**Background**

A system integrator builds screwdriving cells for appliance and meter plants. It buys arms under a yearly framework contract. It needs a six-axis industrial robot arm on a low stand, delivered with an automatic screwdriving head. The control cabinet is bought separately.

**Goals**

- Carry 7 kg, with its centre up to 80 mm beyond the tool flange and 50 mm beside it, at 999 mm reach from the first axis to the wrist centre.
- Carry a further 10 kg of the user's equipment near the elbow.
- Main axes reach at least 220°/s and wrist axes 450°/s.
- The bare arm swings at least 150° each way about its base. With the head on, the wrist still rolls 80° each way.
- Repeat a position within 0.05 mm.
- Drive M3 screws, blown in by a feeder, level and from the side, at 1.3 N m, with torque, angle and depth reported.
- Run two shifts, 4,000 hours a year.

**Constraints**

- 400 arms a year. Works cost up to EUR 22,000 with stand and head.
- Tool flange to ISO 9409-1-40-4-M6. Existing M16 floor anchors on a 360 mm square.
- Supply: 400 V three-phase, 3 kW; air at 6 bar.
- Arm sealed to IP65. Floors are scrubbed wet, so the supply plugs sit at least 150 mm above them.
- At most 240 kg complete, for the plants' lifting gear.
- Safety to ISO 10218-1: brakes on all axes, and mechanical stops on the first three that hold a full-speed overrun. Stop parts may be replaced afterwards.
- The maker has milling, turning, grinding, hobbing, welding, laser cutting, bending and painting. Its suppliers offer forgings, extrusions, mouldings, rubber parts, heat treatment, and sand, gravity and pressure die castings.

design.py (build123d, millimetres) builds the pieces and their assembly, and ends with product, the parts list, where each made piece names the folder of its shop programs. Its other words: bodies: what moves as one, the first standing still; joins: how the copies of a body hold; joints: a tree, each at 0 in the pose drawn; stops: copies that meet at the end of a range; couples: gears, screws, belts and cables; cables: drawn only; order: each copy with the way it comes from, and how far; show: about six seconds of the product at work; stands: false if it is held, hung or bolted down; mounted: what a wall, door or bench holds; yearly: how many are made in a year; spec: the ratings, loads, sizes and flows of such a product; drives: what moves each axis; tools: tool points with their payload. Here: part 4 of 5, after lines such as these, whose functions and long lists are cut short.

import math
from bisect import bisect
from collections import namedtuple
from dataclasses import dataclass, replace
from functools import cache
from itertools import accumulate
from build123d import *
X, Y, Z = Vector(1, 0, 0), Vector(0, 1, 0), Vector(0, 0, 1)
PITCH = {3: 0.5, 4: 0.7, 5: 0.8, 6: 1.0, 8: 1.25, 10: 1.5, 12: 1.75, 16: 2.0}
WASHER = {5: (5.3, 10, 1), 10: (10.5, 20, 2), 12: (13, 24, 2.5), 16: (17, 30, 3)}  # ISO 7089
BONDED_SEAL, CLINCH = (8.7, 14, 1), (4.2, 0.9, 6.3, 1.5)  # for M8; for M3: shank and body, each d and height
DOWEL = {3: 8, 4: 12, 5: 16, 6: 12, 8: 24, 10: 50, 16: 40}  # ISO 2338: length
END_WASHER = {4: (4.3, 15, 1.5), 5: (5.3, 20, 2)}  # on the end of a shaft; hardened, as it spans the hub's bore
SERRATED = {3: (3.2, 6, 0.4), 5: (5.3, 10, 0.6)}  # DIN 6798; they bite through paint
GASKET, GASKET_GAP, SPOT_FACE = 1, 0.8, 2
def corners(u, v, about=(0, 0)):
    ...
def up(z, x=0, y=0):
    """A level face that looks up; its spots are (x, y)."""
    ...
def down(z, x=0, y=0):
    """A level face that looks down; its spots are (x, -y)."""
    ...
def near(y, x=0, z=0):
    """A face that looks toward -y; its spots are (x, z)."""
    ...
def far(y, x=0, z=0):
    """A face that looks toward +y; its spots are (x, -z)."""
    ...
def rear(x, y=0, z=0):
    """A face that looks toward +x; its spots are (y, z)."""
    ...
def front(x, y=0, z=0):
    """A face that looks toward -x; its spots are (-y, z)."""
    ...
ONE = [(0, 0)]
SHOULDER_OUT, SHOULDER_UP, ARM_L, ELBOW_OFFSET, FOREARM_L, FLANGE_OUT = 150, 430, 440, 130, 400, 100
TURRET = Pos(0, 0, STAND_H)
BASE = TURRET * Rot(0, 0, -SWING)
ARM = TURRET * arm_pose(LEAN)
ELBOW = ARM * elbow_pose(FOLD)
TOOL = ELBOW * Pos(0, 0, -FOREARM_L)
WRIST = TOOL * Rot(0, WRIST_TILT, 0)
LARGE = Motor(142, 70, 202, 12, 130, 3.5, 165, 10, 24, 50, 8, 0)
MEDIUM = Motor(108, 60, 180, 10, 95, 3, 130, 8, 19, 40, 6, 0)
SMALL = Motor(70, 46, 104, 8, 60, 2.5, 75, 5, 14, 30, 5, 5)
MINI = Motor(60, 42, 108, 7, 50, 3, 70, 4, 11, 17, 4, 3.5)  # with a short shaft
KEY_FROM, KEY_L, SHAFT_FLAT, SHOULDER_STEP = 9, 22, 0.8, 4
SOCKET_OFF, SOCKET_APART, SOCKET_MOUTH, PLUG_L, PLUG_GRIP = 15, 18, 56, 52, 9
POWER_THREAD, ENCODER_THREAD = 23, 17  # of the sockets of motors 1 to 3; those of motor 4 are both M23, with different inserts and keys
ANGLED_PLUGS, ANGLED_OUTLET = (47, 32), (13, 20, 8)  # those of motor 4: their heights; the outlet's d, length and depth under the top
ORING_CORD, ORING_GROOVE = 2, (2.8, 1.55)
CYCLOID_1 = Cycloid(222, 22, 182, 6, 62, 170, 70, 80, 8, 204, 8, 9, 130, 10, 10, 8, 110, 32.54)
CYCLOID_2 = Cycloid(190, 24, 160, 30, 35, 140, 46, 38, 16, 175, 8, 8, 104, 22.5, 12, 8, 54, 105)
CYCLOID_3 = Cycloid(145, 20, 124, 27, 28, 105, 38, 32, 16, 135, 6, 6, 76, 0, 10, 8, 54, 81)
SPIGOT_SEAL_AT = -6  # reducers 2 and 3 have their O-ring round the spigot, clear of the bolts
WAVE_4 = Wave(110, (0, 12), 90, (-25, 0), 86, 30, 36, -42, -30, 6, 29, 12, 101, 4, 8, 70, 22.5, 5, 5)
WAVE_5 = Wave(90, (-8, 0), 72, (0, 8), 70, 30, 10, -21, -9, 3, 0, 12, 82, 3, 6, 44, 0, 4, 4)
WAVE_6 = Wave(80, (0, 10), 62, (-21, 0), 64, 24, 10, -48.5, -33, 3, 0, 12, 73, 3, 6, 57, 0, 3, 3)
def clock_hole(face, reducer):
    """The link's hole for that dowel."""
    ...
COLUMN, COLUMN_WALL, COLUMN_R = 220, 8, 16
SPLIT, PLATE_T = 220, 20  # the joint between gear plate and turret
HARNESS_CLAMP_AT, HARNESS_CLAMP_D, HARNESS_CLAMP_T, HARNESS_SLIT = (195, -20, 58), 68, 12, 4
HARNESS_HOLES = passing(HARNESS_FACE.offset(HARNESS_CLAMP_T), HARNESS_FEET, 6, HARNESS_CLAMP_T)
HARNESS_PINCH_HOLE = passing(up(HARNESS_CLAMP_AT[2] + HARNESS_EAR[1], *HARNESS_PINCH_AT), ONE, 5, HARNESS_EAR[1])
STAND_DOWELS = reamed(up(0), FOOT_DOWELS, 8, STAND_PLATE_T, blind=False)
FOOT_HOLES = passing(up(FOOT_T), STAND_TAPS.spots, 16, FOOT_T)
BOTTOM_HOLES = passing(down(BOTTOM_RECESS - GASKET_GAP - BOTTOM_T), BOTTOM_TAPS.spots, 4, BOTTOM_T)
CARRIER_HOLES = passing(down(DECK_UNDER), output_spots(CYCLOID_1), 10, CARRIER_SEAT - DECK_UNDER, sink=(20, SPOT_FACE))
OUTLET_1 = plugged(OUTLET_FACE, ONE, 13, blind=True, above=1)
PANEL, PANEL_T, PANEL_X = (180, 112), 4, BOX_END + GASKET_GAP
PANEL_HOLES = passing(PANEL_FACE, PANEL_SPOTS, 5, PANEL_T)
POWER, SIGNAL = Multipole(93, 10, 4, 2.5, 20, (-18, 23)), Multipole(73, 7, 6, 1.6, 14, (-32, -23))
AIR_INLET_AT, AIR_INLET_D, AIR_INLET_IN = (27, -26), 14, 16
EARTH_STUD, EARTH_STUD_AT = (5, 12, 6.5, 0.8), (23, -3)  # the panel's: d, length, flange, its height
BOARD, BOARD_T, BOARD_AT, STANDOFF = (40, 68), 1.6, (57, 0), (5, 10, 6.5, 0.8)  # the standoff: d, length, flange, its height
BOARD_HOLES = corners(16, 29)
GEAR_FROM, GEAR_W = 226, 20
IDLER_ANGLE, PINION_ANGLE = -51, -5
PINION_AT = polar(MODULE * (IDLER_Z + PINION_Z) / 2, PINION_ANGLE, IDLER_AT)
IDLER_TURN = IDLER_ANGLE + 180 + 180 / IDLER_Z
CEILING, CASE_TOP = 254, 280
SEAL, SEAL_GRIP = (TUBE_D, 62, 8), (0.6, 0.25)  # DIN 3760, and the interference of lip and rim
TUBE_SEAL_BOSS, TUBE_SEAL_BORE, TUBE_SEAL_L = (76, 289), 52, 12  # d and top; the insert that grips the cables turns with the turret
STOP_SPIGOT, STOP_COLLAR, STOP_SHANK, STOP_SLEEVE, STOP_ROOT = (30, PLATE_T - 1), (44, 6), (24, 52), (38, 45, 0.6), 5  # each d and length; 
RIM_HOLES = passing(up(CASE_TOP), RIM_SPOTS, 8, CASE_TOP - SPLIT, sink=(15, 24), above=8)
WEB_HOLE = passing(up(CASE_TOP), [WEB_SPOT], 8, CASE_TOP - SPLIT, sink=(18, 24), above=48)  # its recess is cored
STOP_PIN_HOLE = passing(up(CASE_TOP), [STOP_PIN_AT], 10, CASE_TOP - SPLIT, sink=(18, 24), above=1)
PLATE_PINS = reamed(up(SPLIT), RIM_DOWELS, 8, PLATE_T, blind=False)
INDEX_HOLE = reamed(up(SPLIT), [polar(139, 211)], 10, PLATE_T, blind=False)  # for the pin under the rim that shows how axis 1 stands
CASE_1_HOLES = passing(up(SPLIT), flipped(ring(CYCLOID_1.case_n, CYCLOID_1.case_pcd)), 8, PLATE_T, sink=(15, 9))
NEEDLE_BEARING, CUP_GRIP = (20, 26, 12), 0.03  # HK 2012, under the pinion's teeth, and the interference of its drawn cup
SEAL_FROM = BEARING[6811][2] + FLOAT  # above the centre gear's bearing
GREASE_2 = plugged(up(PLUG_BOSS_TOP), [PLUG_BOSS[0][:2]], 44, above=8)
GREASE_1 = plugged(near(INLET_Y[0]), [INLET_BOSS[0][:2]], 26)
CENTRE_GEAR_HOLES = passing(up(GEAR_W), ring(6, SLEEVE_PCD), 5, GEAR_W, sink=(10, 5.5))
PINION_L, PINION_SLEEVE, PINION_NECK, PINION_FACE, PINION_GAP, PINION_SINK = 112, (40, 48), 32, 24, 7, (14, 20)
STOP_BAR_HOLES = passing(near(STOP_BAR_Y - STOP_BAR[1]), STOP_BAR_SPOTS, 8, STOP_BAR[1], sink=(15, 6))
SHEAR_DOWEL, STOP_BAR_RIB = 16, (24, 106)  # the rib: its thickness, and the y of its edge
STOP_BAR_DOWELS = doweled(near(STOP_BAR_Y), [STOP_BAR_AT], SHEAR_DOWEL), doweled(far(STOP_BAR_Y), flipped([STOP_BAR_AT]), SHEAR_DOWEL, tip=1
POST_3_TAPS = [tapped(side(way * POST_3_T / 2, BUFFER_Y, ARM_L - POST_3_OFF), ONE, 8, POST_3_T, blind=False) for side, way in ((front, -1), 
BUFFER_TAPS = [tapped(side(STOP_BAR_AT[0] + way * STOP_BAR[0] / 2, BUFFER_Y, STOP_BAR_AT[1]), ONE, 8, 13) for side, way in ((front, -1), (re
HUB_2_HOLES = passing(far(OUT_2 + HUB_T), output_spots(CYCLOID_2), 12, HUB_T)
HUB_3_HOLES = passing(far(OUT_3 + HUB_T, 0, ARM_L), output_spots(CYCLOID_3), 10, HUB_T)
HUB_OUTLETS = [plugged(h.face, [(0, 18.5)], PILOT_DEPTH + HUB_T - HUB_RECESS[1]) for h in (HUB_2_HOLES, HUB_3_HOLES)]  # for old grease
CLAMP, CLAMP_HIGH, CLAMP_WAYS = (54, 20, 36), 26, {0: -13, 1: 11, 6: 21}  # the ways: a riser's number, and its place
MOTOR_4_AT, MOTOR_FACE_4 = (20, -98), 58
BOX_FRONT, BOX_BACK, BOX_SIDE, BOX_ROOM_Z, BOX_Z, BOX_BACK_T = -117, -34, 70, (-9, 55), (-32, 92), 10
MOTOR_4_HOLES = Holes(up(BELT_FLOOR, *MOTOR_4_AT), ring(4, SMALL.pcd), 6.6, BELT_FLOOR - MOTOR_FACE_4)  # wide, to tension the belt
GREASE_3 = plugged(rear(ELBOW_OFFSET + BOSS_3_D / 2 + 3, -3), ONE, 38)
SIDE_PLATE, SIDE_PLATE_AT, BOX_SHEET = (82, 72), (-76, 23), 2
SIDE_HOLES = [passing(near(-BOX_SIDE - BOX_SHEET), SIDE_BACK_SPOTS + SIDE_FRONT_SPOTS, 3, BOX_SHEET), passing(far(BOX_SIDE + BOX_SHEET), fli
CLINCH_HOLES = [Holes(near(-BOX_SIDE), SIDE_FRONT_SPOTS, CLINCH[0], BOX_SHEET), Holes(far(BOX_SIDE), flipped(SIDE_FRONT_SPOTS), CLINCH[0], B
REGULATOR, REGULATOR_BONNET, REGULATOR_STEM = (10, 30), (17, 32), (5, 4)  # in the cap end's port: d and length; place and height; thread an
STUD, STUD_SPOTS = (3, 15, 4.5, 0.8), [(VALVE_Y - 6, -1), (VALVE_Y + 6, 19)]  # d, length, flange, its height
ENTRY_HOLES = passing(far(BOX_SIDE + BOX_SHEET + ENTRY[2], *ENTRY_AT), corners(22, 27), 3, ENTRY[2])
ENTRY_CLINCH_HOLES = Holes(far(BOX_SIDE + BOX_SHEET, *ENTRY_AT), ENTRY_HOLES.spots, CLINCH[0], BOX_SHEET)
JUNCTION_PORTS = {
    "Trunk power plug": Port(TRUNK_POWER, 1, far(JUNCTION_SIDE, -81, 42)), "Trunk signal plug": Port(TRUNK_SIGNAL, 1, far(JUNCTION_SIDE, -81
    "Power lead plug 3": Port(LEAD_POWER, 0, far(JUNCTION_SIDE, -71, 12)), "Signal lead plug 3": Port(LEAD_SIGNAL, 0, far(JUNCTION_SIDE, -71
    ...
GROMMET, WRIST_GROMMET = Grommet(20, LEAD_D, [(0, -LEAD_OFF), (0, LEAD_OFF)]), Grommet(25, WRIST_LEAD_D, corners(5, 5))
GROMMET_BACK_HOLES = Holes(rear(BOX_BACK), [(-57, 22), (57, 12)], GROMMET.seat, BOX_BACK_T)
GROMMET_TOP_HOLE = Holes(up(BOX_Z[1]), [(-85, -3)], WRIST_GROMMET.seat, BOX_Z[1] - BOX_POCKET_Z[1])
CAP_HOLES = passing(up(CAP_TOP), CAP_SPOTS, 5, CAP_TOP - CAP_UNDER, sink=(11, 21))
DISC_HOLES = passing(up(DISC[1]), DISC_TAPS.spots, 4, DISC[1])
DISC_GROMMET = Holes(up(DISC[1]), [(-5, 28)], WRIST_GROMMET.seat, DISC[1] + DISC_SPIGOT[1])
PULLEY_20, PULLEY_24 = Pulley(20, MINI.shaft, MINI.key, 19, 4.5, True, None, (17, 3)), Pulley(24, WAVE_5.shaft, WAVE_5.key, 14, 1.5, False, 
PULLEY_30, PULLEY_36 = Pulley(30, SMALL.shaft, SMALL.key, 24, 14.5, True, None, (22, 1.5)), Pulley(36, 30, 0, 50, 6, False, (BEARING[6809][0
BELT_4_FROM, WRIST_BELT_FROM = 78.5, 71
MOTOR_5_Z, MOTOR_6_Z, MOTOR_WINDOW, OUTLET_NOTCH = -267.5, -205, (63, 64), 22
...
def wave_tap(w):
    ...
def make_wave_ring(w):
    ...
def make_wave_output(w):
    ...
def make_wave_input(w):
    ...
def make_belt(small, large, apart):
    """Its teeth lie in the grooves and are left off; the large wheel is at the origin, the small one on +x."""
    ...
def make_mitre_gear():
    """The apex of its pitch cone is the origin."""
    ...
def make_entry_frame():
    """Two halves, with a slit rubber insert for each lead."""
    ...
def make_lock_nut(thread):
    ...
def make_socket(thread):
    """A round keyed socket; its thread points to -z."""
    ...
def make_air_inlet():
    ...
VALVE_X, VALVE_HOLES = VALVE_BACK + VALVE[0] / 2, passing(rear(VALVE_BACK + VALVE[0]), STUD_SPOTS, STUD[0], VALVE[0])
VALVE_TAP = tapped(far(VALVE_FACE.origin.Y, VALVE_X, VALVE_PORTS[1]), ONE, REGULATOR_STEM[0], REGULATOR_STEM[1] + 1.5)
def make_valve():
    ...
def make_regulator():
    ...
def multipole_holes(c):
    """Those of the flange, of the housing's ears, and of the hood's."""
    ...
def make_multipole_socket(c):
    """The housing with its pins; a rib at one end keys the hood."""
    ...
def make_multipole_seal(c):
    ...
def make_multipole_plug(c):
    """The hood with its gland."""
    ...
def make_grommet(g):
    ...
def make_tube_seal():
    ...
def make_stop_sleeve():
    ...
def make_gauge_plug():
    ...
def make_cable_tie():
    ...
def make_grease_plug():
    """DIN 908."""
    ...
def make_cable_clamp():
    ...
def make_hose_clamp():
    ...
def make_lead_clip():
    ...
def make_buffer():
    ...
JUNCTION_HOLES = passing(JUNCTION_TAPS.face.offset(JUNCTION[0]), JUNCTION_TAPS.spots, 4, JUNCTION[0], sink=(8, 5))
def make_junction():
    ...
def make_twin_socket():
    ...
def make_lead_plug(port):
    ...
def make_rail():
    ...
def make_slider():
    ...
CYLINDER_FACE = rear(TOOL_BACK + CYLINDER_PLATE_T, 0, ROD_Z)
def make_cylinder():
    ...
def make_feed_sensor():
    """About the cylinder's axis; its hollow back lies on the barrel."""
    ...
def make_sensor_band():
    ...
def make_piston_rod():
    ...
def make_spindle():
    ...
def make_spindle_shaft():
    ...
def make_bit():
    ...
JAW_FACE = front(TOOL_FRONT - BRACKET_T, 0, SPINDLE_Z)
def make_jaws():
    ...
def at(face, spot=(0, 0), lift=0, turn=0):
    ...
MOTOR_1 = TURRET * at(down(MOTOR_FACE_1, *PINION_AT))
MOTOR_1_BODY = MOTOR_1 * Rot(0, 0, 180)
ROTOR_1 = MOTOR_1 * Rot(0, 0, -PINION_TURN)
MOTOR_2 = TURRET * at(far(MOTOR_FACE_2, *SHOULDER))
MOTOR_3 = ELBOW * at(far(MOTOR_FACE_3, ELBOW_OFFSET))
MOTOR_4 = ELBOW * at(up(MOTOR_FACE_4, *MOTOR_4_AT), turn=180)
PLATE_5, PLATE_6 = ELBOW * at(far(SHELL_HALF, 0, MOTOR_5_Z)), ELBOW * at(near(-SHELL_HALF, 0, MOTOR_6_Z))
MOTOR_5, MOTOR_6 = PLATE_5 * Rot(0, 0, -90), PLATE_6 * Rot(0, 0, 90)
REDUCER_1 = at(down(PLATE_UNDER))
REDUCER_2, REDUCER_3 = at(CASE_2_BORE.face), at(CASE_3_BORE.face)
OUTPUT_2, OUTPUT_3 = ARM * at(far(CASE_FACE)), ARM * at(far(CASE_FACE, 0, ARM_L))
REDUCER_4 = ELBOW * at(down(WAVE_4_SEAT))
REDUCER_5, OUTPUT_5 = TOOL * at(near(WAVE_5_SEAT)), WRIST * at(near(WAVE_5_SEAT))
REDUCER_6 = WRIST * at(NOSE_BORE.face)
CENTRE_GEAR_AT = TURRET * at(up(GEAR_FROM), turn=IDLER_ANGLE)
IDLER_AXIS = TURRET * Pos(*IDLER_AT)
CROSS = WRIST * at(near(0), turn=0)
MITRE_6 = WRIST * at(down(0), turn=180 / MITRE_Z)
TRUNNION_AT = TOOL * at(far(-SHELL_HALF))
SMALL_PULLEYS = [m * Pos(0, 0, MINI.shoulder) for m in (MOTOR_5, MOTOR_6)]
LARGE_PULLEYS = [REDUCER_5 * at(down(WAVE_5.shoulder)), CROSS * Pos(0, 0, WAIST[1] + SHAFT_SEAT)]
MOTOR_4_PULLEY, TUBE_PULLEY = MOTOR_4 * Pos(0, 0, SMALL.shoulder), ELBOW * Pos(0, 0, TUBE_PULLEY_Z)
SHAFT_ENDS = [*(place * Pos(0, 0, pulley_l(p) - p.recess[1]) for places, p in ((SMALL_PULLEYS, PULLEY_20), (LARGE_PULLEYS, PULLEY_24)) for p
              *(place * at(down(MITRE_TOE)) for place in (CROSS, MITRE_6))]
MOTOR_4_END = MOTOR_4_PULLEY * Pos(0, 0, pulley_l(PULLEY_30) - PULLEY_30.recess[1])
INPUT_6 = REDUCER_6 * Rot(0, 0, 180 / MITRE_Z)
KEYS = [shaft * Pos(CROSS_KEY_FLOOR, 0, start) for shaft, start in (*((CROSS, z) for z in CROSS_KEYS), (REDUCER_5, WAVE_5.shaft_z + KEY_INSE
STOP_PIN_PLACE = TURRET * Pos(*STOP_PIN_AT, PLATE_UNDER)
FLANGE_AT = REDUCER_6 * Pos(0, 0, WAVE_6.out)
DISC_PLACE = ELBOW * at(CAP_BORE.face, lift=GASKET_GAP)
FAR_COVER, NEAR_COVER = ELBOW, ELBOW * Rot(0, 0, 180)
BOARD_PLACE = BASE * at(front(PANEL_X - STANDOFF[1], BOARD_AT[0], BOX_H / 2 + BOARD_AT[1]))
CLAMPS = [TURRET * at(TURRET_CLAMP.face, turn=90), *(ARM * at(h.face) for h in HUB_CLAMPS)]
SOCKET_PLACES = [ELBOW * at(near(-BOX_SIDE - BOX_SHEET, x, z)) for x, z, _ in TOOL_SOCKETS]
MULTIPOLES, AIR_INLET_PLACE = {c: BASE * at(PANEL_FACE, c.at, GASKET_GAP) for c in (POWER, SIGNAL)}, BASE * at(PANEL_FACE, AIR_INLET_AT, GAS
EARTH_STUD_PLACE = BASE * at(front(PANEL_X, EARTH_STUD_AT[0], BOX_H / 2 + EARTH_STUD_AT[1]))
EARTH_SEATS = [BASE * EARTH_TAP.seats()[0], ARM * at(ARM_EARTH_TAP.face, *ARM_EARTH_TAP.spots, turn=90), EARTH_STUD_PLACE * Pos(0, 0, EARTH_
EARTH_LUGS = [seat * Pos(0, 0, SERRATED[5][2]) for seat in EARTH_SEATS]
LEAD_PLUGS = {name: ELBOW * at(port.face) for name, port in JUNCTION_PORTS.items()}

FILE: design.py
TWINS = [ELBOW * at(face) for face in TWIN_FACES]
LEAD_CLIPS = [ELBOW * at(LEAD_CLIP_TAPS.face, spot, turn=angle) for spot, angle in zip(LEAD_CLIP_TAPS.spots, LEAD_CLIP_TURNS)]
LEAD_BRACKET_PLACE, SENSOR_PLACE = ELBOW * at(far(LEAD_BRACKET_Y, *LEAD_BRACKET_AT)), TOOL * at(CYLINDER_FACE, lift=SENSOR_FROM)
TUBE_SEALS = [TURRET * at(up(TUBE_SEAL_BOSS[1])), BASE * at(front(*HARNESS_CLAMP_AT), turn=90)]
# Ties only bundle leads: the head's behind the forearm, the wrist's over the box, and those of motor 4
TIES = [ELBOW * at(Plane((-16, 172, -316), X, (0, 2, 1))), ELBOW * at(Plane((-92, 7, 120), (4, 0, 1), (-1, 1.6, 4)), turn=180), ELBOW * at(Plane((-27, -98, 30), (2, -1, 0), (-1, -2, 0)), turn=180)]
PLUG_PLACES = [place * at(mouth) for place, m in ((MOTOR_1_BODY, LARGE), (MOTOR_2, LARGE), (MOTOR_3, MEDIUM), (MOTOR_4, SMALL)) for mouth in motor_sockets(m)]


def seats(frame, *sets, lift=0):
    return [frame * seat for h in sets for seat in h.seats(lift)]


def on_flat(frame, tap, shaft_d, length):
    """Where a set screw's top lies when its tip bears on the flat of a shaft."""
    return frame * at(tap.face, lift=shaft_d / 2 - SHAFT_FLAT + length - tap.face.origin.X)


# name: thread, length, seats. Screws and set screws go in with a thread locker, which also seals the holes that go through.
# Joints between machined faces that have neither O-ring nor gasket are closed with liquid sealant, which isn't drawn
SCREWS = {
    "Foot bolt": (16, 45, seats(BASE, FOOT_HOLES, lift=WASHER[16][2])),
    "Carrier screw": (10, 40, seats(BASE, CARRIER_HOLES)),
    "Bottom screw": (4, 10, seats(BASE, BOTTOM_HOLES)),
    "Harness clamp screw": (6, 25, seats(BASE, HARNESS_HOLES)),
    "Harness pinch screw": (5, 25, seats(BASE, HARNESS_PINCH_HOLE)),
    "Earth screw": (5, 10, [lug * Pos(0, 0, WASHER[5][2]) for lug in EARTH_LUGS[:2]]),
    "Panel screw": (5, 14, seats(BASE, PANEL_HOLES)),
    "Socket screw": (4, 10, [p for c, place in MULTIPOLES.items() for p in seats(place, multipole_holes(c)[0])]),
    "Hood screw": (5, 20, [p for c, place in MULTIPOLES.items() for p in seats(place, multipole_holes(c)[2])]),
    "Board screw": (3, 6, [BOARD_PLACE * Pos(*spot, BOARD_T) for spot in BOARD_HOLES]),
    "Gear plate screw": (8, 25, seats(TURRET, CASE_1_HOLES, lift=BONDED_SEAL[2])),
    "Stop pin screw": (10, 55, seats(TURRET, STOP_PIN_HOLE)),
    "Centre gear screw": (5, 20, seats(CENTRE_GEAR_AT, CENTRE_GEAR_HOLES)),
    "Rim screw": (8, 50, seats(TURRET, RIM_HOLES, WEB_HOLE)),
    "Pinion screw": (8, 65, [ROTOR_1 * Pos(0, 0, PINION_GAP + PINION_SEAT)]),
    "Large motor screw": (10, 30, [p for m in (MOTOR_1, MOTOR_2) for p in seats(m, motor_holes(LARGE), lift=WASHER[10][2])]),
    "Input 2 screw": (8, 40, [MOTOR_2 * Pos(0, 0, INPUT_GEAR_END)]),
    "Case 2 screw": (8, 40, seats(TURRET * REDUCER_2, cycloid_holes(CYCLOID_2)[0])),
    "Shoulder screw": (12, 45, seats(ARM, HUB_2_HOLES, lift=WASHER[12][2])),
    "Stop bar screw": (8, 40, seats(ARM, STOP_BAR_HOLES)),
    "Clamp screw": (6, 45, [place * Pos(0, 0, CLAMP[2]) for place in CLAMPS]),
    "Elbow screw": (10, 45, seats(ARM, HUB_3_HOLES, lift=WASHER[10][2])),
    "Case 3 screw": (6, 35, seats(ELBOW * REDUCER_3, cycloid_holes(CYCLOID_3)[0])),
    "Input 3 screw": (6, 50, [MOTOR_3 * Pos(0, 0, INPUT_GEAR_END)]),
    "Motor 3 screw": (8, 25, seats(MOTOR_3, motor_holes(MEDIUM))),
    "Ring 4 screw": (4, 20, seats(REDUCER_4, wave_holes(WAVE_4)[0])),
    "Motor 4 screw": (5, 20, seats(ELBOW, MOTOR_4_HOLES, lift=WASHER[5][2])),
    "Motor 4 end screw": (5, 14, [MOTOR_4_END * Pos(0, 0, END_WASHER[5][2])]),
    "Tube pulley screw": (4, 25, seats(TUBE_PULLEY, TUBE_PULLEY_HOLES)),
    "Cap screw": (5, 16, seats(ELBOW, CAP_HOLES)),
    "Disc screw": (4, 10, seats(DISC_PLACE, DISC_HOLES)),
    "Junction screw": (4, 40, seats(ELBOW, JUNCTION_HOLES)),
    "Box screw": (3, 8, seats(ELBOW, *SIDE_HOLES, lift=SERRATED[3][2])),
    "Entry screw": (3, 20, seats(ELBOW, ENTRY_HOLES)),
    "Collar screw": (5, 20, seats(ELBOW, COLLAR_HOLES)),
    "Root screw": (4, 10, seats(ELBOW, ROOT_HOLES)),
    "Lead clip screw": (4, 16, [place * Pos(0, 0, LEAD_CLIP[2]) for place in LEAD_CLIPS]),
    "Twin socket screw": (3, 10, [p for place in TWINS for p in seats(place, TWIN_HOLES)]),
    "Ring 5 screw": (3, 14, seats(REDUCER_5, wave_holes(WAVE_5)[0])),
    "Trunnion screw": (4, 14, seats(TRUNNION_AT, TRUNNION_HOLES)),
    "Wrist motor screw": (4, 10, [p for m in (PLATE_5, PLATE_6) for p in seats(m, MOTOR_PLATE_HOLES)]),
    "Motor plate screw": (4, 10, [p for m in (PLATE_5, PLATE_6) for p in seats(m, MOTOR_PLATE_SLOTS)]),
    "End screw": (4, 12, [end * Pos(0, 0, END_WASHER[4][2]) for end in SHAFT_ENDS]),
    "Cover screw": (4, 16, [*seats(FAR_COVER, COVER_HOLES)[:3], *seats(NEAR_COVER, COVER_HOLES)]),
    "Lead bracket screw": (4, 40, seats(LEAD_BRACKET_PLACE, LEAD_BRACKET_HOLES)),
    "Hose clamp screw": (5, 25, seats(LEAD_BRACKET_PLACE, HOSE_CLAMP_HOLES)),
    "Wrist screw": (4, 14, seats(WRIST, WRIST_HOLES)),
    "Ring 6 screw": (3, 16, seats(REDUCER_6, wave_holes(WAVE_6)[0])),
    "Flange screw": (3, 12, seats(FLANGE_AT, FLANGE_HOLES)),
    "Wedge screw": (6, 60, seats(WRIST, WEDGE_HOLES)),
    "Tool plate screw": (4, 20, seats(TOOL, WEDGE_PLATE_HOLES)),
    "Gusset screw": (5, 20, seats(TOOL, GUSSET_PLATE_HOLES)),
    "Cylinder plate screw": (5, 16, seats(TOOL, CYLINDER_PLATE_HOLES)),
    "Rail screw": (3, 10, seats(TOOL, RAIL_HOLES)),
    "Bracket screw": (4, 20, seats(TOOL, BRACKET_HOLES)),
    "Carriage screw": (3, 20, seats(TOOL, CARRIAGE_HOLES)),
    "Pinch screw": (4, 40, seats(TOOL, PINCH_HOLE)),
}
SET_SCREWS = {"Tube set screw": (5, 6, [on_flat(ELBOW, DRIVE_TUBE_TAP, WAVE_4.shaft, 6)])}


def halfway(frame, holes):
    return seats(frame, holes, lift=-DOWEL[holes.d] / 2)


def aimed(frame, holes, sunk=None):
    """The place of a diamond pin in the last of the holes; its x lies along the line from the round dowel in the first, or from the pilot."""
    (u0, v0), (u1, v1) = (ONE + holes.spots)[-2:]
    return seats(frame, holes, lift=-(sunk or DOWEL[holes.d] / 2))[-1] * Rot(0, 0, math.degrees(math.atan2(v1 - v0, u1 - u0)))


PINNED_PLATES, PIN_SUNK = {"Stand plate": (BASE, STAND_DOWELS), "Gear plate": (TURRET, PLATE_PINS)}, 14
# name: d, the pieces that they are pressed into, places
# Beside a round dowel or a reducer's pilot stands a diamond pin: it clocks as closely, and takes up the scatter of the distance between the two
DIAMOND_PINS = {
    "Diamond pin": (8, list(PINNED_PLATES), [aimed(*plate, PIN_SUNK) for plate in PINNED_PLATES.values()]),
    **{f"Reducer {k} dowel": (holes.d, [host], [aimed(frame, holes)]) for k, (host, frame, holes) in enumerate((
        ("Reducer 1 carrier", BASE * REDUCER_1, output_dowel(CYCLOID_1)), ("Reducer 2 carrier", OUTPUT_2, output_dowel(CYCLOID_2)), ("Reducer 3 carrier", OUTPUT_3, output_dowel(CYCLOID_3)),
        ("Reducer 4 output", REDUCER_4, output_dowel(WAVE_4)), ("Wrist body", WRIST, WRIST_DOWEL), ("Tool flange", FLANGE_AT, clock_hole(down(0), WAVE_6))), 1)},
    "Wedge diamond pin": (WEDGE_PINS.d, ["Wedge"], [aimed(WRIST, WEDGE_PINS)]),
    "Bracket diamond pin": (BRACKET_PINS[0].d, ["Tool plate"], [aimed(TOOL, BRACKET_PINS[0])]),
}

DOWELS = {
    **DIAMOND_PINS,
    "Dowel": (8, list(PINNED_PLATES), [seats(*plate, lift=-PIN_SUNK)[0] for plate in PINNED_PLATES.values()]),
    "Index pin": (INDEX_HOLE.d, ["Gear plate"], seats(TURRET, INDEX_HOLE, lift=-DOWEL[INDEX_HOLE.d] - 3)),
    "Stop bar dowel": (SHEAR_DOWEL, ["Stop bar"], halfway(ARM, STOP_BAR_DOWELS[0])),
    "Flange dowel": (FLANGE_PIN, ["Wedge"], halfway(FLANGE_AT, FLANGE_DOWEL)),
    "Wedge dowel": (WEDGE_PINS.d, ["Wedge"], halfway(WRIST, WEDGE_PINS)[:1]),
    "Bracket dowel": (BRACKET_PINS[0].d, ["Tool plate"], halfway(TOOL, BRACKET_PINS[0])[:1]),
    "Side dowel": (SIDE_PIN, ["Tool plate"] * 2 + ["Carriage"] * 2, seats(TOOL, RAIL_PINS, SLIDER_PINS, lift=SIDE_PIN_OUT - DOWEL[SIDE_PIN])),
}
O_RING_LIFT = ORING_GROOVE[1] / 2


def screws(name):
    make, (d, length, places) = (make_screw, SCREWS[name]) if name in SCREWS else (make_set_screw, SET_SCREWS[name])
    return [place * make(d, length) for place in places]


def copies(places, piece):
    return [place * piece for place in places]


def dowels(name):
    d, _, places = DOWELS[name]
    return copies(places, (make_diamond_pin if name in DIAMOND_PINS else make_dowel)(d))


def lead_plug(name):
    return LEAD_PLUGS[name] * make_lead_plug(JUNCTION_PORTS[name])


def twin_plugs(port):
    return copies([place * at(port.face) for place in TWINS], make_lead_plug(port))


if __name__ == "__main__":
    large, minis = (MOTOR_1_BODY, MOTOR_2), (MOTOR_5, MOTOR_6)
    idler_bearings = [IDLER_AXIS * Pos(0, 0, z) for z in (SPLIT - JOURNAL_L, CEILING)]
    shaft_bearings = [TRUNNION_AT * Pos(0, 0, z) for z in (-TRUNNION_RIM[1], TRUNNION_END - SHAFT_SEAT)]
    wrist_bearing, top_bearing, centre_bearing = TRUNNION_AT * Pos(0, 0, TRUNNION_JOURNAL), ELBOW * Pos(0, 0, TOP_BEARING), TURRET * Pos(0, 0, CEILING)
    behind_sheet, under_gasket, behind_panel = Pos(0, 0, -BOX_SHEET), Pos(0, 0, -GASKET_GAP), Pos(0, 0, -GASKET_GAP - PANEL_T)
    assembly = Compound(children=[
        BASE * make_stand_floor(),  # Stand floor-1
        BASE * make_stand_column(),  # Stand column-1
        *copies([BASE * Pos(*spot) * Rot(0, 0, 45 + 90 * k) * Pos(COLUMN_R) for k, spot in enumerate(corners(*[COLUMN / 2 - COLUMN_R] * 2))], make_stand_rib()),  # Stand rib
        BASE * make_stand_plate(),  # Stand plate-1
        BASE * make_base(),  # Base-1
        *copies(seats(BASE, FOOT_HOLES), make_ring(*WASHER[16])),  # Foot washer
        *screws("Foot bolt"),  # Foot bolt
        *dowels("Dowel"),  # Dowel
        *dowels("Diamond pin"),  # Diamond pin
        BASE * make_cable_tube(),  # Cable tube-1
        *copies(TUBE_SEALS, make_tube_seal()),  # Tube seal
        BASE * make_harness_clamp(),  # Harness clamp-1
        *screws("Harness clamp screw"),  # Harness clamp screw
        *screws("Harness pinch screw"),  # Harness pinch screw
        BASE * make_bottom_gasket(),  # Bottom gasket-1
        BASE * make_bottom_cover(),  # Bottom cover-1
        *screws("Bottom screw"),  # Bottom screw
        *copies(EARTH_SEATS, make_ring(*SERRATED[5])),  # Earth washer
        *copies(EARTH_LUGS, make_cable_lug()),  # Earth lug
        EARTH_STUD_PLACE * make_stud(*EARTH_STUD),  # Earth stud-1
        EARTH_LUGS[2] * Pos(0, 0, WASHER[5][2]) * make_nut(5, 8, 4.7),  # Earth nut-1
        *screws("Earth screw"),  # Earth screw
        BASE * make_panel_gasket(),  # Panel gasket-1
        BASE * make_panel(),  # Panel-1
        *screws("Panel screw"),  # Panel screw
        MULTIPOLES[POWER] * under_gasket * make_multipole_seal(POWER),  # Socket seal-1
        MULTIPOLES[POWER] * make_multipole_socket(POWER),  # Base socket-1
        MULTIPOLES[POWER] * make_multipole_plug(POWER),  # Base plug-1
        MULTIPOLES[SIGNAL] * under_gasket * make_multipole_seal(SIGNAL),  # Signal socket seal-1
        MULTIPOLES[SIGNAL] * make_multipole_socket(SIGNAL),  # Base signal socket-1
        MULTIPOLES[SIGNAL] * make_multipole_plug(SIGNAL),  # Base signal plug-1
        *screws("Socket screw"),  # Socket screw
        *screws("Hood screw"),  # Hood screw
        AIR_INLET_PLACE * make_air_inlet(),  # Air inlet-1
        AIR_INLET_PLACE * under_gasket * make_ring(AIR_INLET_D, AIR_INLET_D + 6, GASKET),  # Air inlet seal-1
        AIR_INLET_PLACE * behind_panel * make_lock_nut(AIR_INLET_D),  # Air inlet nut-1
        *copies([BOARD_PLACE * Pos(*spot, -STANDOFF[1]) for spot in BOARD_HOLES], make_standoff()),  # Standoff
        BOARD_PLACE * make_battery_board(),  # Battery board-1
        *screws("Board screw"),  # Board screw
        BASE * REDUCER_1 * make_cycloid_carrier(CYCLOID_1),  # Reducer 1 carrier-1
        TURRET * REDUCER_1 * make_cycloid_case(CYCLOID_1),  # Reducer 1 case-1
        TURRET * Rot(0, 0, IDLER_ANGLE) * make_input_sleeve(),  # Reducer 1 input-1
        TURRET * REDUCER_1 * Pos(0, 0, O_RING_LIFT) * make_o_ring(case_seal(CYCLOID_1)),  # Case 1 O-ring-1
        BASE * REDUCER_1 * Pos(0, 0, CYCLOID_1.out - O_RING_LIFT) * make_o_ring(CYCLOID_1.out_seal),  # Deck O-ring-1
        *screws("Carrier screw"),  # Carrier screw
        *dowels("Reducer 1 dowel"),  # Reducer 1 dowel
        TURRET * make_gear_plate(),  # Gear plate-1
        *dowels("Index pin"),  # Index pin
        *copies(seats(TURRET, CASE_1_HOLES), make_ring(*BONDED_SEAL)),  # Sealing washer
        *screws("Gear plate screw"),  # Gear plate screw
        STOP_PIN_PLACE * make_stop_pin(),  # Stop pin-1
        STOP_PIN_PLACE * Pos(0, 0, -STOP_COLLAR[1] - STOP_ROOT - STOP_SLEEVE[1]) * make_stop_sleeve(),  # Stop sleeve-1
        *screws("Stop pin screw"),  # Stop pin screw
        CENTRE_GEAR_AT * make_centre_gear(),  # Centre gear-1
        *screws("Centre gear screw"),  # Centre gear screw
        centre_bearing * make_bearing_ring(6811, False),  # Centre bearing inner-1
        centre_bearing * make_bearing_ring(6811, True),  # Centre bearing outer-1
        TURRET * Pos(*PINION_AT, SPLIT - NEEDLE_BEARING[2]) * make_ring(*NEEDLE_BEARING),  # Pinion bearing-1
        IDLER_AXIS * at(up(GEAR_FROM), turn=IDLER_TURN) * make_idler(),  # Idler-1
        IDLER_AXIS * make_idler_shaft(),  # Idler shaft-1
        *copies(idler_bearings, make_bearing_ring(6003, False)),  # Idler bearing inner
        *copies(idler_bearings, make_bearing_ring(6003, True)),  # Idler bearing outer
        TURRET * make_turret(),  # Turret-1
        *screws("Rim screw"),  # Rim screw
        TURRET * Pos(0, 0, CEILING + SEAL_FROM) * make_ring(SEAL[0] - SEAL_GRIP[0], SEAL[1] + SEAL_GRIP[1], SEAL[2]),  # Lip seal-1
        *copies([*seats(TURRET, GREASE_1, GREASE_2), *seats(ELBOW, GREASE_3), *seats(ARM, *HUB_OUTLETS)], make_grease_plug()),  # Grease plug
        *copies([*seats(BASE, OUTLET_1), *seats(WRIST, *WRIST_GREASE)], make_grease_plug()),  # Black grease plug
        *copies(large, make_motor_housing(LARGE)),  # Large motor
        *copies(large, make_motor_inner(LARGE, 0)),  # Large stator
        *copies((ROTOR_1, MOTOR_2), make_motor_rotor(LARGE)),  # Large rotor
        *copies(large, make_motor_inner(LARGE, 1)),  # Large brake
        *copies(large, make_motor_inner(LARGE, 2)),  # Large encoder
        *copies([m * Pos(0, 0, -O_RING_LIFT) for m in large], make_o_ring(LARGE.spigot + 2)),  # Large motor O-ring
        *copies([p for m in (MOTOR_1, MOTOR_2) for p in seats(m, motor_holes(LARGE))], make_ring(*WASHER[10])),  # Motor washer
        *screws("Large motor screw"),  # Large motor screw
        *copies(PLUG_PLACES[0:6:2], make_motor_plug(POWER_THREAD)),  # Motor plug
        *copies(PLUG_PLACES[1:6:2], make_motor_plug(ENCODER_THREAD)),  # Encoder plug
        ROTOR_1 * Pos(0, 0, PINION_GAP) * make_pinion(),  # Pinion-1
        *screws("Pinion screw"),  # Pinion screw
        TURRET * REDUCER_2 * make_cycloid_case(CYCLOID_2),  # Reducer 2 case-1
        OUTPUT_2 * make_cycloid_carrier(CYCLOID_2),  # Reducer 2 carrier-1
        MOTOR_2 * make_input_gear(CYCLOID_2, LARGE),  # Reducer 2 input-1
        TURRET * REDUCER_2 * Pos(0, 0, SPIGOT_SEAL_AT) * make_o_ring(case_seal(CYCLOID_2)),  # Case 2 O-ring-1
        *screws("Input 2 screw"),  # Input 2 screw
        *screws("Case 2 screw"),  # Case 2 screw
        *dowels("Reducer 2 dowel"),  # Reducer 2 dowel
        ARM * make_upper_arm(),  # Upper arm-1
        *(place * Pos(0, 0, c.out - O_RING_LIFT) * make_o_ring(c.out_seal) for place, c in ((OUTPUT_2, CYCLOID_2), (OUTPUT_3, CYCLOID_3))),  # Hub O-ring
        *copies(seats(ARM, HUB_2_HOLES), make_ring(*WASHER[12])),  # Shoulder washer
        *screws("Shoulder screw"),  # Shoulder screw
        ARM * make_stop_bar(),  # Stop bar-1
        *screws("Stop bar screw"),  # Stop bar screw
        *dowels("Stop bar dowel"),  # Stop bar dowel
        *copies(seats(ARM, *BUFFER_TAPS, *POST_3_TAPS), make_buffer()),  # Buffer
        *copies(CLAMPS, make_cable_clamp()),  # Cable clamp
        *screws("Clamp screw"),  # Clamp screw
        ELBOW * REDUCER_3 * make_cycloid_case(CYCLOID_3),  # Reducer 3 case-1
        OUTPUT_3 * make_cycloid_carrier(CYCLOID_3),  # Reducer 3 carrier-1
        MOTOR_3 * make_input_gear(CYCLOID_3, MEDIUM),  # Reducer 3 input-1
        ELBOW * REDUCER_3 * Pos(0, 0, SPIGOT_SEAL_AT) * make_o_ring(case_seal(CYCLOID_3)),  # Case 3 O-ring-1
        *screws("Input 3 screw"),  # Input 3 screw
        *screws("Case 3 screw"),  # Case 3 screw
        *dowels("Reducer 3 dowel"),  # Reducer 3 dowel
        *copies(seats(ARM, HUB_3_HOLES), make_ring(*WASHER[10])),  # Elbow washer
        *screws("Elbow screw"),  # Elbow screw
        ELBOW * make_elbow(),  # Elbow housing-1
        MOTOR_3 * make_motor_housing(MEDIUM),  # Medium motor-1
        MOTOR_3 * make_motor_inner(MEDIUM, 0),  # Medium stator-1
        MOTOR_3 * make_motor_rotor(MEDIUM),  # Medium rotor-1
        MOTOR_3 * make_motor_inner(MEDIUM, 1),  # Medium brake-1
        MOTOR_3 * make_motor_inner(MEDIUM, 2),  # Medium encoder-1
        MOTOR_3 * Pos(0, 0, -O_RING_LIFT) * make_o_ring(MEDIUM.spigot + 2),  # Medium motor O-ring-1
        *screws("Motor 3 screw"),  # Motor 3 screw
        MOTOR_4 * make_motor_housing(SMALL),  # Small motor-1
        MOTOR_4 * make_motor_inner(SMALL, 0),  # Small stator-1
        MOTOR_4 * make_motor_rotor(SMALL),  # Small rotor-1
        MOTOR_4 * make_motor_inner(SMALL, 1),  # Small brake-1
        MOTOR_4 * make_motor_inner(SMALL, 2),  # Small encoder-1
        *copies(seats(ELBOW, MOTOR_4_HOLES), make_ring(*WASHER[5])),  # Motor 4 washer
        *screws("Motor 4 screw"),  # Motor 4 screw
        PLUG_PLACES[6] * make_angled_plug(ANGLED_PLUGS[0]),  # Angled power plug-1
        PLUG_PLACES[7] * make_angled_plug(ANGLED_PLUGS[1]),  # Angled encoder plug-1
        MOTOR_4_PULLEY * make_pulley_30(),  # Pulley 30-1
        MOTOR_4_END * make_ring(*END_WASHER[5]),  # Motor 4 end washer-1
        *screws("Motor 4 end screw"),  # Motor 4 end screw
        TUBE_PULLEY * make_pulley_36(),  # Pulley 36-1
        *screws("Tube pulley screw"),  # Tube pulley screw
        ELBOW * at(up(BELT_4_FROM), turn=math.degrees(math.atan2(*MOTOR_4_AT[::-1]))) * make_belt(PULLEY_30, PULLEY_36, math.hypot(*MOTOR_4_AT)),  # Belt 4-1
        ELBOW * make_drive_tube(),  # Drive tube-1
        *screws("Tube set screw"),  # Tube set screw
        top_bearing * make_bearing_ring(6809, False),  # Tube bearing inner-1
        top_bearing * make_bearing_ring(6809, True),  # Tube bearing outer-1
        REDUCER_4 * make_wave_ring(WAVE_4),  # Reducer 4 ring-1
        REDUCER_4 * make_wave_output(WAVE_4),  # Reducer 4 output-1
        REDUCER_4 * make_wave_input(WAVE_4),  # Reducer 4 input-1
        *screws("Ring 4 screw"),  # Ring 4 screw
        *dowels("Reducer 4 dowel"),  # Reducer 4 dowel
        ELBOW * make_cap_gasket(),  # Cap gasket-1
        ELBOW * make_cap(),  # Cap-1
        *screws("Cap screw"),  # Cap screw
        DISC_PLACE * under_gasket * make_disc_gasket(),  # Disc gasket-1
        DISC_PLACE * make_disc(),  # Disc-1
        *screws("Disc screw"),  # Disc screw
        *copies(seats(ELBOW, GROMMET_BACK_HOLES), make_grommet(GROMMET)),  # Grommet
        *copies([*seats(ELBOW, GROMMET_TOP_HOLE), *seats(DISC_PLACE, DISC_GROMMET)], make_grommet(WRIST_GROMMET)),  # Wrist grommet
        ELBOW * make_junction(),  # Junction block-1
        *screws("Junction screw"),  # Junction screw
        lead_plug("Trunk power plug"),  # Trunk power plug-1
        lead_plug("Trunk signal plug"),  # Trunk signal plug-1
        lead_plug("Power lead plug 3"),  # Power lead plug 3-1
        lead_plug("Signal lead plug 3"),  # Signal lead plug 3-1
        lead_plug("Power lead plug 4"),  # Power lead plug 4-1
        lead_plug("Signal lead plug 4"),  # Signal lead plug 4-1
        lead_plug("Power lead plug 5"),  # Power lead plug 5-1
        lead_plug("Signal lead plug 5"),  # Signal lead plug 5-1
        lead_plug("Power lead plug 6"),  # Power lead plug 6-1
        lead_plug("Signal lead plug 6"),  # Signal lead plug 6-1
        lead_plug("Spindle lead plug"),  # Spindle lead plug-1
        lead_plug("Sensor lead plug"),  # Sensor lead plug-1
        lead_plug("Tool signal plug"),  # Tool signal plug-1
        lead_plug("Tool supply plug"),  # Tool supply plug-1
        lead_plug("Valve lead plug"),  # Valve lead plug-1
        ELBOW * make_box_cover(),  # Box cover-1
        *copies([p * behind_sheet * Rot(180, 0, 0) for p in seats(ELBOW, *CLINCH_HOLES, ENTRY_CLINCH_HOLES)], make_clinch_nut()),  # Clinch nut
        *copies([ELBOW * at(rear(BOX_FRONT), spot) for spot in STUD_SPOTS], make_stud(*STUD)),  # Valve stud
        ELBOW * make_valve(),  # Valve-1
        ELBOW * at(VALVE_TAP.face) * make_regulator(),  # Regulator-1
        *copies(seats(ELBOW, VALVE_HOLES), make_nut(3, 5.5, 2.4)),  # Valve nut
        ELBOW * make_socket_plate(),  # Socket plate-1
        ELBOW * make_gland_plate(),  # Gland plate-1
        *copies(seats(ELBOW, *SIDE_HOLES), make_ring(*SERRATED[3])),  # Box washer
        *screws("Box screw"),  # Box screw
        SOCKET_PLACES[0] * make_socket(28),  # Signal socket-1
        SOCKET_PLACES[0] * behind_sheet * make_lock_nut(28),  # Signal socket nut-1
        SOCKET_PLACES[1] * make_socket(20),  # Service socket-1
        SOCKET_PLACES[1] * behind_sheet * make_lock_nut(20),  # Lock nut M20-1
        ELBOW * make_entry_frame(),  # Cable entry-1
        *screws("Entry screw"),  # Entry screw
        *copies(TIES, make_cable_tie()),  # Cable tie
        ELBOW * make_forearm(),  # Forearm-1
        *screws("Collar screw"),  # Collar screw
        *copies(seats(ELBOW, FORK_GAUGE), make_gauge_plug()),  # Gauge plug
        ELBOW * make_cable_sleeve(),  # Cable sleeve-1
        *copies(LEAD_CLIPS, make_lead_clip()),  # Lead clip
        *screws("Lead clip screw"),  # Lead clip screw
        *copies(TWINS, make_twin_socket()),  # Twin socket
        *screws("Twin socket screw"),  # Twin socket screw
        ELBOW * make_root_gasket(),  # Root gasket-1
        ELBOW * make_root_plate(),  # Root plate-1
        *screws("Root screw"),  # Root screw
        *copies(minis, make_motor_housing(MINI)),  # Wrist motor
        *copies(minis, make_motor_inner(MINI, 0)),  # Wrist stator
        *copies(minis, make_motor_rotor(MINI)),  # Wrist rotor
        *copies(minis, make_motor_inner(MINI, 1)),  # Wrist brake
        *copies(minis, make_motor_inner(MINI, 2)),  # Wrist encoder
        *twin_plugs(TWIN_PORTS[0]),  # Wrist motor plug
        *twin_plugs(TWIN_PORTS[1]),  # Wrist encoder plug
        *copies((PLATE_5, PLATE_6), make_motor_plate()),  # Motor plate
        *screws("Wrist motor screw"),  # Wrist motor screw
        *screws("Motor plate screw"),  # Motor plate screw
        *copies(SMALL_PULLEYS, make_pulley_20()),  # Pulley 20
        *copies(LARGE_PULLEYS, make_pulley_24()),  # Pulley 24
        *copies(SHAFT_ENDS, make_ring(*END_WASHER[4])),  # End washer
        *screws("End screw"),  # End screw
        TOOL * at(far(WRIST_BELT_FROM), turn=-90) * make_belt(PULLEY_20, PULLEY_24, FOREARM_L + MOTOR_5_Z),  # Belt 5-1
        TOOL * at(near(-WRIST_BELT_FROM), turn=90) * make_belt(PULLEY_20, PULLEY_24, FOREARM_L + MOTOR_6_Z),  # Belt 6-1
        *copies((FAR_COVER, NEAR_COVER), make_side_gasket()),  # Side gasket
        *copies((FAR_COVER, NEAR_COVER), make_side_cover()),  # Side cover
        *screws("Cover screw"),  # Cover screw
        *copies(seats(FAR_COVER, COVER_HOLES)[3:], make_ring(*BRACKET_SPACER)),  # Bracket spacer
        LEAD_BRACKET_PLACE * make_lead_bracket(),  # Lead bracket-1
        *screws("Lead bracket screw"),  # Lead bracket screw
        LEAD_BRACKET_PLACE * make_hose_clamp(),  # Hose clamp-1
        *screws("Hose clamp screw"),  # Hose clamp screw
        REDUCER_5 * make_wave_ring(WAVE_5),  # Reducer 5 ring-1
        OUTPUT_5 * make_wave_output(WAVE_5),  # Reducer 5 output-1
        REDUCER_5 * make_wave_input(WAVE_5),  # Reducer 5 input-1
        *screws("Ring 5 screw"),  # Ring 5 screw
        *dowels("Reducer 5 dowel"),  # Reducer 5 dowel
        WRIST * make_wrist_body(),  # Wrist body-1
        *screws("Wrist screw"),  # Wrist screw
        TRUNNION_AT * make_trunnion(),  # Trunnion-1
        *screws("Trunnion screw"),  # Trunnion screw
        wrist_bearing * make_bearing_ring(6809, False),  # Wrist bearing inner-1
        wrist_bearing * make_bearing_ring(6809, True),  # Wrist bearing outer-1
        *copies(shaft_bearings, make_bearing_ring(6000, False)),  # Shaft bearing inner
        *copies(shaft_bearings, make_bearing_ring(6000, True)),  # Shaft bearing outer
        CROSS * make_cross_shaft(),  # Cross shaft-1
        *copies(KEYS, make_key()),  # Key

        *copies([place * Pos(0, 0, MITRE_BACK) for place in (CROSS, MITRE_6)], make_ring(*MITRE_SPACER)),  # Mitre spacer
        *copies((CROSS, MITRE_6), make_mitre_gear()),  # Mitre gear
        REDUCER_6 * make_wave_ring(WAVE_6),  # Reducer 6 ring-1
        REDUCER_6 * make_wave_output(WAVE_6),  # Reducer 6 output-1
        INPUT_6 * make_wave_input(WAVE_6),  # Reducer 6 input-1
        *screws("Ring 6 screw"),  # Ring 6 screw
        *dowels("Reducer 6 dowel"),  # Reducer 6 dowel
        FLANGE_AT * make_tool_flange(),  # Tool flange-1
        *screws("Flange screw"),  # Flange screw
        *dowels("Flange dowel"),  # Flange dowel
        WRIST * make_wedge(),  # Wedge-1
        *screws("Wedge screw"),  # Wedge screw
        *dowels("Wedge dowel"),  # Wedge dowel
        *dowels("Wedge diamond pin"),  # Wedge diamond pin
        TOOL * make_tool_plate(),  # Tool plate-1
        *screws("Tool plate screw"),  # Tool plate screw
        TOOL * make_gusset(),  # Gusset-1
        *screws("Gusset screw"),  # Gusset screw
        TOOL * make_cylinder_plate(),  # Cylinder plate-1
        *screws("Cylinder plate screw"),  # Cylinder plate screw
        TOOL * make_cylinder(),  # Cylinder-1
        TOOL * make_piston_rod(),  # Piston rod-1
        SENSOR_PLACE * make_feed_sensor(),  # Feed sensor-1
        *copies([TOOL * at(CYLINDER_FACE, lift=along) for along in SENSOR_BANDS], make_sensor_band()),  # Sensor band
        *copies((TOOL * at(CYLINDER_FACE, lift=-CYLINDER_PLATE_T), TOOL * at(JAW_FACE, lift=-BRACKET_T)), make_lock_nut(16)),  # Nose nut
        TOOL * at(ROD_TAP.face) * make_nut(6, 10, 3),  # Rod nut-1
        TOOL * make_rail(),  # Rail-1
        TOOL * make_slider(),  # Slider-1
        *screws("Rail screw"),  # Rail screw
        *dowels("Side dowel"),  # Side dowel
        TOOL * make_carriage(),  # Carriage-1
        *screws("Carriage screw"),  # Carriage screw
        *screws("Pinch screw"),  # Pinch screw
        TOOL * make_spindle(),  # Spindle-1
        TOOL * make_spindle_shaft(),  # Spindle shaft-1
        TOOL * make_bit(),  # Bit-1
        TOOL * make_nose_bracket(),  # Nose bracket-1
        *screws("Bracket screw"),  # Bracket screw
        *dowels("Bracket dowel"),  # Bracket dowel
        *dowels("Bracket diamond pin"),  # Bracket diamond pin
        TOOL * make_jaws(),  # Feed jaws-1
    ])


# ================================================================ The product
RED, BLACK, GREY, MOTOR_BLACK, RED_ALU = "#dc2420 paint", "#26262a paint", "#a5a69c paint", "#1b1b1e paint", "#c8302a paint"
ALLOY, BAR, PLATE_STEEL, GEAR_STEEL, SHAFT_STEEL = "aluminium A356", "aluminium 6061-T6", "mild steel S235", "alloy steel 42CrMo4", "steel C45"  # the foundry supplies A356 in T6
MADE = {
    "Stand floor": (PLATE_STEEL, BLACK), "Stand column": (PLATE_STEEL, BLACK), "Stand plate": (PLATE_STEEL, BLACK),
    "Base": ("ductile iron", BLACK), "Cable tube": (BAR, "aluminium"), "Panel": (PLATE_STEEL, BLACK), "Panel gasket": ("rubber NBR", "black rubber"),
    "Bottom cover": ("steel DC01", BLACK), "Bottom gasket": ("rubber NBR", "black rubber"),
    "Battery board": ("FR4", "green plastic"),
    "Gear plate": (PLATE_STEEL, RED), "Stop pin": (PLATE_STEEL, "blackened steel"), "Turret": (ALLOY, RED),
    "Centre gear": (GEAR_STEEL, "steel"), "Idler": (GEAR_STEEL, "steel"), "Pinion": (GEAR_STEEL, "steel"), "Idler shaft": (SHAFT_STEEL, "steel"),
    "Upper arm": (ALLOY, RED), "Stop bar": (BAR, RED),
    "Elbow housing": (ALLOY, RED), "Cap": (ALLOY, RED), "Cap gasket": ("rubber NBR", "black rubber"), "Disc": (BAR, BLACK),
    "Box cover": ("steel DC01", GREY), "Socket plate": ("steel DC01", BLACK), "Gland plate": ("steel DC01", BLACK),
    "Pulley 20": (BAR, "aluminium"), "Pulley 24": (BAR, "aluminium"), "Pulley 30": (BAR, "aluminium"), "Pulley 36": (BAR, "aluminium"),
    "Drive tube": (SHAFT_STEEL, "steel"), "Cable sleeve": (BAR, "aluminium"),
    "Forearm": (ALLOY, BLACK), "Side cover": (ALLOY, BLACK), "Side gasket": ("rubber NBR", "black rubber"), "Motor plate": ("aluminium 5052-H32", "aluminium"), "Root plate": ("steel DC01", BLACK),
    "Wrist body": (ALLOY, BLACK), "Trunnion": (BAR, "aluminium"), "Cross shaft": (SHAFT_STEEL, "steel"), "Tool flange": (SHAFT_STEEL, "blackened steel"),
    "Wedge": (BAR, "#b4b4ac paint"), "Tool plate": (BAR, RED_ALU), "Gusset": (BAR, RED_ALU), "Cylinder plate": (BAR, "aluminium"), "Nose bracket": (BAR, RED_ALU), "Carriage": (BAR, RED_ALU),
    "Disc gasket": ("rubber NBR", "black rubber"), "Root gasket": ("rubber NBR", "black rubber"),
    "Stand rib": (PLATE_STEEL, BLACK), "Harness clamp": (BAR, "aluminium"), "Lead bracket": (PLATE_STEEL, BLACK),
}


def bought(name, grams, finish="steel", material="steel", threads=()):
    return {"bought": name, "grams": round(grams, 2), "finish": finish, "material": material, "threads": list(threads)}


def thread(d, pitch, start, end, male=True, face=Plane.XY):
    return {"male": male, "d": d, "pitch": pitch, "from": list(face.origin + face.z_dir * start), "to": list(face.origin + face.z_dir * end)}


def motor_pieces(kind, m, name, grams):
    sockets = [] if m is MINI else [thread(d, 1, 0, -12, face=mouth) for mouth, d in zip(motor_sockets(m), socket_threads(m))]
    return {f"{kind} motor": bought(name, 0.24 * grams, MOTOR_BLACK, "aluminium", sockets + (motor_holes(m).threads() if m.shoulder else [])),
            f"{kind} stator": bought(name, 0.4 * grams, "copper"),
            f"{kind} rotor": bought(name, 0.21 * grams, threads=shaft_tap(m).threads()),
            f"{kind} brake": bought(name, 0.13 * grams, "blackened steel"),
            f"{kind} encoder": bought(name, 0.02 * grams, "grey plastic", "aluminium")}


def cycloid_pieces(axis, c, name, grams):
    case, output = cycloid_holes(c)
    return {f"Reducer {axis} case": bought(name, 0.38 * grams, RED, threads=case.threads() if c is CYCLOID_1 else []),
            f"Reducer {axis} carrier": bought(name, 0.56 * grams, threads=output.threads()),
            f"Reducer {axis} input": bought(name, 0.06 * grams, threads=SLEEVE_TAPS.threads() if c is CYCLOID_1 else []),
            f"Case {axis} O-ring": {"bought": f"ORING {case_seal(c)}x{ORING_CORD}"}}


def wave_pieces(axis, w, name, grams):
    return {f"Reducer {axis} ring": bought(name, 0.42 * grams, "blackened steel"),
            f"Reducer {axis} output": bought(name, 0.42 * grams, "blackened steel", threads=wave_holes(w)[1].threads()),
            f"Reducer {axis} input": bought(name, 0.16 * grams, threads=[] if w.hollow else wave_tap(w).threads())}


def multipole_pieces(socket_name, seal_name, plug_name, c, name, grams):
    return {socket_name: bought(f"heavy-duty panel socket {name}", grams, "grey paint", "aluminium", multipole_holes(c)[1].threads()),
            seal_name: bought(f"flange gasket for a heavy-duty housing {name.split(',')[0]}", 3, "black rubber", "rubber NBR"),
            plug_name: bought(f"heavy-duty cable plug with hood and gland {name}", 1.3 * grams, "grey paint", "aluminium")}


def lock_nut(d, grams, pitch=1.5):
    return bought(f"thin lock nut M{d}x{pitch}", grams, "nickel", "brass", [thread(d, pitch, 0, -4, False)])


def socket(name, d, grams, finish):
    return bought(name, grams, finish, "brass", [thread(d, 1.5, 0, -10)])


def coded_plug(port):
    p = port.plug
    return bought(f"sealed keyed latching plug, {p.columns * p.rows} ways at {p.pitch}, {p.rating}, code {'ABCD'[port.code]}", math.prod(p.size) / 40, "black plastic", "PA6")


def belt(length):
    return bought(f"toothed belt HTD {length}-5M-9", length / 30, "black rubber", "rubber CR")


SCREW_FINISH = {**dict.fromkeys(("Large motor screw", "Motor 3 screw", "Box screw", "Panel screw", "Socket screw", "Hood screw", "Earth screw"), "zinc steel"), **dict.fromkeys(("Cap screw", "Case 2 screw", "Case 3 screw"), RED)}
SERVO = "brushless servo motor 400 V, {} with 24 V brake, absolute encoder and PTC thermal protector"
AIR_CYLINDER = "air cylinder ISO 6432, 16 x 50, 6 bar, with magnetic piston"
SCREW_SPINDLE = "electric screwdriving spindle motor 48 V 150 W, 3 N m, with angle encoder and torque sensor"
PIECES = {
    **{name: {"folder": name.lower().replace(" ", "_"), "material": material, "finish": finish} for name, (material, finish) in MADE.items()},
    **{name: {"bought": f"ISO4762 M{d}x{length}", "finish": SCREW_FINISH.get(name, "blackened steel")} for name, (d, length, _) in SCREWS.items()},
    **{name: {"bought": f"ISO4026 M{d}x{length}"} for name, (d, length, _) in SET_SCREWS.items()},
    **{name: {"bought": f"ISO2338 {d}x{DOWEL[d]}"} for name, (d, _, _) in DOWELS.items() if name not in DIAMOND_PINS},
    **{name: bought(f"hardened diamond locating pin {d} x {DOWEL[d]}, shank m6, head g6", d * d * DOWEL[d] / 190) for name, (d, _, _) in DIAMOND_PINS.items()},
    **motor_pieces("Large", LARGE, SERVO.format("2.4 kW, 6 N m, 18 N m peak, 4500 rpm, flange 142,"), 11000),
    **motor_pieces("Medium", MEDIUM, SERVO.format("1.3 kW, 3 N m, 9 N m peak, 4500 rpm, flange 108,"), 5800),
    **motor_pieces("Small", SMALL, SERVO.format("600 W, 1 N m, 3 N m peak, 6000 rpm, flange 70,"), 1900),
    **motor_pieces("Wrist", MINI, SERVO.format("350 W, 0.64 N m, 1.9 N m peak, 6000 rpm, flange 60, two flying leads,"), 1300),
    **cycloid_pieces(1, CYCLOID_1, "hollow cycloidal reducer with main bearings, size 50C, 32.54:1", 14600),
    **cycloid_pieces(2, CYCLOID_2, "cycloidal reducer with main bearings, size 40E, 105:1", 9500),
    **cycloid_pieces(3, CYCLOID_3, "cycloidal reducer with main bearings, size 20E, 81:1", 4700),
    **wave_pieces(4, WAVE_4, "hollow strain wave reducer with crossed-roller bearing, size 25, 50:1", 1900),
    **wave_pieces(5, WAVE_5, "strain wave reducer with crossed-roller bearing, size 20, 50:1", 1050),
    **wave_pieces(6, WAVE_6, "strain wave reducer with crossed-roller bearing, size 17, 50:1", 900),
    **{f"Idler bearing {side}": {"bought": "BEARING 6003"} for side in ("inner", "outer")},
    **{f"{name} bearing {side}": bought(f"ball bearing {kind}", grams) for name, kind, grams in (("Centre", "6811", 40), ("Tube", "6809-2RS", 20), ("Wrist", "6809-2RS", 20), ("Shaft", "6000-2RS", 9.5))
       for side in ("inner", "outer")},
    "Pinion bearing": bought("drawn cup needle bearing HK 2012, 20 x 26 x 12", 14),
    "Key": bought("parallel key DIN 6885 A 3 x 3 x 10", 0.7), "End washer": bought("hardened washer 4.3 x 15 x 1.5, 45 HRC", 1.9), "Motor 4 end washer": bought("hardened washer 5.3 x 20 x 2, 45 HRC", 4.6),
    "Foot washer": {"bought": "ISO7089 M16", "finish": "blackened steel"}, "Motor washer": {"bought": "ISO7089 M10"}, "Motor 4 washer": {"bought": "ISO7089 M5"},
    "Shoulder washer": {"bought": "ISO7089 M12"}, "Elbow washer": {"bought": "ISO7089 M10"}, "Sealing washer": bought("bonded seal 8.7 x 14 x 1", 0.7), "Mitre spacer": bought("spacer ring 10 x 14 x 1", 0.6),
    "Clinch nut": {"bought": "CLINCH M3"}, "Valve nut": {"bought": "ISO4032 M3"}, "Rod nut": {"bought": "ISO4035 M6"},
    "Valve stud": bought("threaded weld stud ISO 13918 PT, M3 x 15", 0.9, material=PLATE_STEEL, threads=[thread(STUD[0], PITCH[STUD[0]], 2, STUD[1])]),
    "Earth stud": bought("threaded weld stud ISO 13918 PT, M5 x 12, for the earth wire", 2, material=PLATE_STEEL, threads=[thread(EARTH_STUD[0], PITCH[EARTH_STUD[0]], 1, EARTH_STUD[1])]),
    "Earth nut": {"bought": "ISO4032 M5"}, "Earth washer": bought("serrated lock washer DIN 6798 A 5.3", 0.3, "zinc steel"), "Box washer": bought("serrated lock washer DIN 6798 A 3.2", 0.06, "zinc steel"),
    "Standoff": bought("tapped weld stud ISO 13918 IT, M3 x 10", 1.3, material=PLATE_STEEL, threads=STANDOFF_TAP.threads()),
    "Earth lug": bought("crimped ring lug M5 for the earth wire, 2.5 mm2", 2, "nickel", "copper"),
    "Air inlet seal": bought("flat sealing ring 14 x 20 x 1", 0.2, "black rubber", "rubber NBR"),
    "Air inlet": bought("push-in bulkhead union M14x1 for a hose of 6", 30, "nickel", "brass", [thread(AIR_INLET_D, 1, 0, -AIR_INLET_IN)]), "Air inlet nut": lock_nut(AIR_INLET_D, 3, 1),
    "Valve": bought("5/2 solenoid valve with spring return, ports M5, two push-in fittings and exhaust throttles, 24 V 1 W, 7 bar, IP65", 60, "aluminium", "aluminium", VALVE_TAP.threads()),
    "Regulator": bought("miniature air pressure regulator M5 with free return flow, push-in outlet 6, 1 to 7 bar", 20, "nickel", "brass", [thread(REGULATOR_STEM[0], PITCH[REGULATOR_STEM[0]], 0, -REGULATOR_STEM[1])]),
    "Deck O-ring": {"bought": f"ORING {CYCLOID_1.out_seal}x{ORING_CORD}"}, "Hub O-ring": {"bought": f"ORING {CYCLOID_2.out_seal}x{ORING_CORD}"},
    "Large motor O-ring": {"bought": f"ORING {LARGE.spigot + 2}x{ORING_CORD}"}, "Medium motor O-ring": {"bought": f"ORING {MEDIUM.spigot + 2}x{ORING_CORD}"},
    "Lip seal": bought("radial shaft seal 48x62x8", 18, "black rubber", "rubber FKM"),
    **{name: bought("screw plug DIN 908 M10x1 with sealing ring", 6, finish, threads=[thread(10, 1, 0, -8)]) for name, finish in (("Grease plug", RED), ("Black grease plug", BLACK))},
    "Gauge plug": bought("sealing plug for a hole of 4", 0.2, "black rubber", "rubber NBR"), "Cable tie": bought("cable tie 4.8 wide", 0.6, "black plastic", "PA6"),
    "Buffer": bought("polyurethane buffer 32 x 34, 90 Shore A, with M8 stud", 50, "black rubber", "polyurethane rubber", [thread(8, 1.25, 0, -11)]),
    "Stop sleeve": bought("polyurethane spring sleeve 38 x 45, 90 Shore A", 40, "black rubber", "polyurethane rubber"),
    "Cable clamp": bought("split cable clamp with three ways, 14, 10 and 6", 30, "black plastic", "PP"),
    "Grommet": bought("slit sealing grommet 20 for two cables of 6.5", 2, "black rubber", "rubber EPDM"),
    "Wrist grommet": bought("slit sealing grommet 25 for four cables of 5", 5, "black rubber", "rubber EPDM"),
    "Lead clip": bought("cable clamp for two cables of 5", 1.5, "black plastic", "PA6"),
    "Hose clamp": bought("split cable clamp with five ways, 8, 7, 6, 4 and 3", 20, "black plastic", "PP"), "Bracket spacer": bought("spacer sleeve 4.3 x 7 x 20", 3.8, "blackened steel"),
    "Tube seal": bought("slit sealing insert 52 for seven cables", 30, "black rubber", "rubber EPDM"),
    "Belt 4": belt(365), "Belt 5": belt(375), "Belt 6": belt(500),
    "Mitre gear": bought("hardened mitre gear, module 1.5, 20 teeth, bore 10 with keyway", 45),
    **{name: bought(f"keyed {name.lower()} M{d}, {rating}", grams, "#55565a paint", "zinc", [thread(d, 1, 0, -PLUG_GRIP, False)])
       for name, d, rating, grams in (("Motor plug", POWER_THREAD, "630 V 20 A", 90), ("Encoder plug", ENCODER_THREAD, "63 V 3 A", 50))},
    **{f"Angled {use} plug": bought(f"keyed angled {use} plug M23, {rating}", grams, "#3a3b3f paint", "zinc", [thread(POWER_THREAD, 1, 0, -PLUG_GRIP, False)])
       for use, rating, grams in (("power", "630 V 20 A", 85), ("encoder", "160 V 7 A", 65))},
    "Twin socket": bought("moulded twin socket, 6 ways for 630 V 9 A and 8 ways for 60 V 3 A", 8, "grey plastic", "PA6"),
    **multipole_pieces("Base socket", "Socket seal", "Base plug", POWER, "16B, 40 contacts and earth, 690 V 16 A", 260),
    **multipole_pieces("Base signal socket", "Signal socket seal", "Base signal plug", SIGNAL, "10B, 42 contacts and screen, 250 V 10 A", 200),
    "Signal socket": socket("keyed push-pull panel socket M28 for tool signals, 24 V", 28, 70, "nickel"), "Signal socket nut": lock_nut(28, 7),
    "Service socket": socket("keyed push-pull panel socket M20 for tool supply, 24 V", 20, 40, "brass"),
    "Cable entry": bought("split cable entry frame with seven slit inserts and strain relief, IP65", 60, "black plastic", "PA6"),
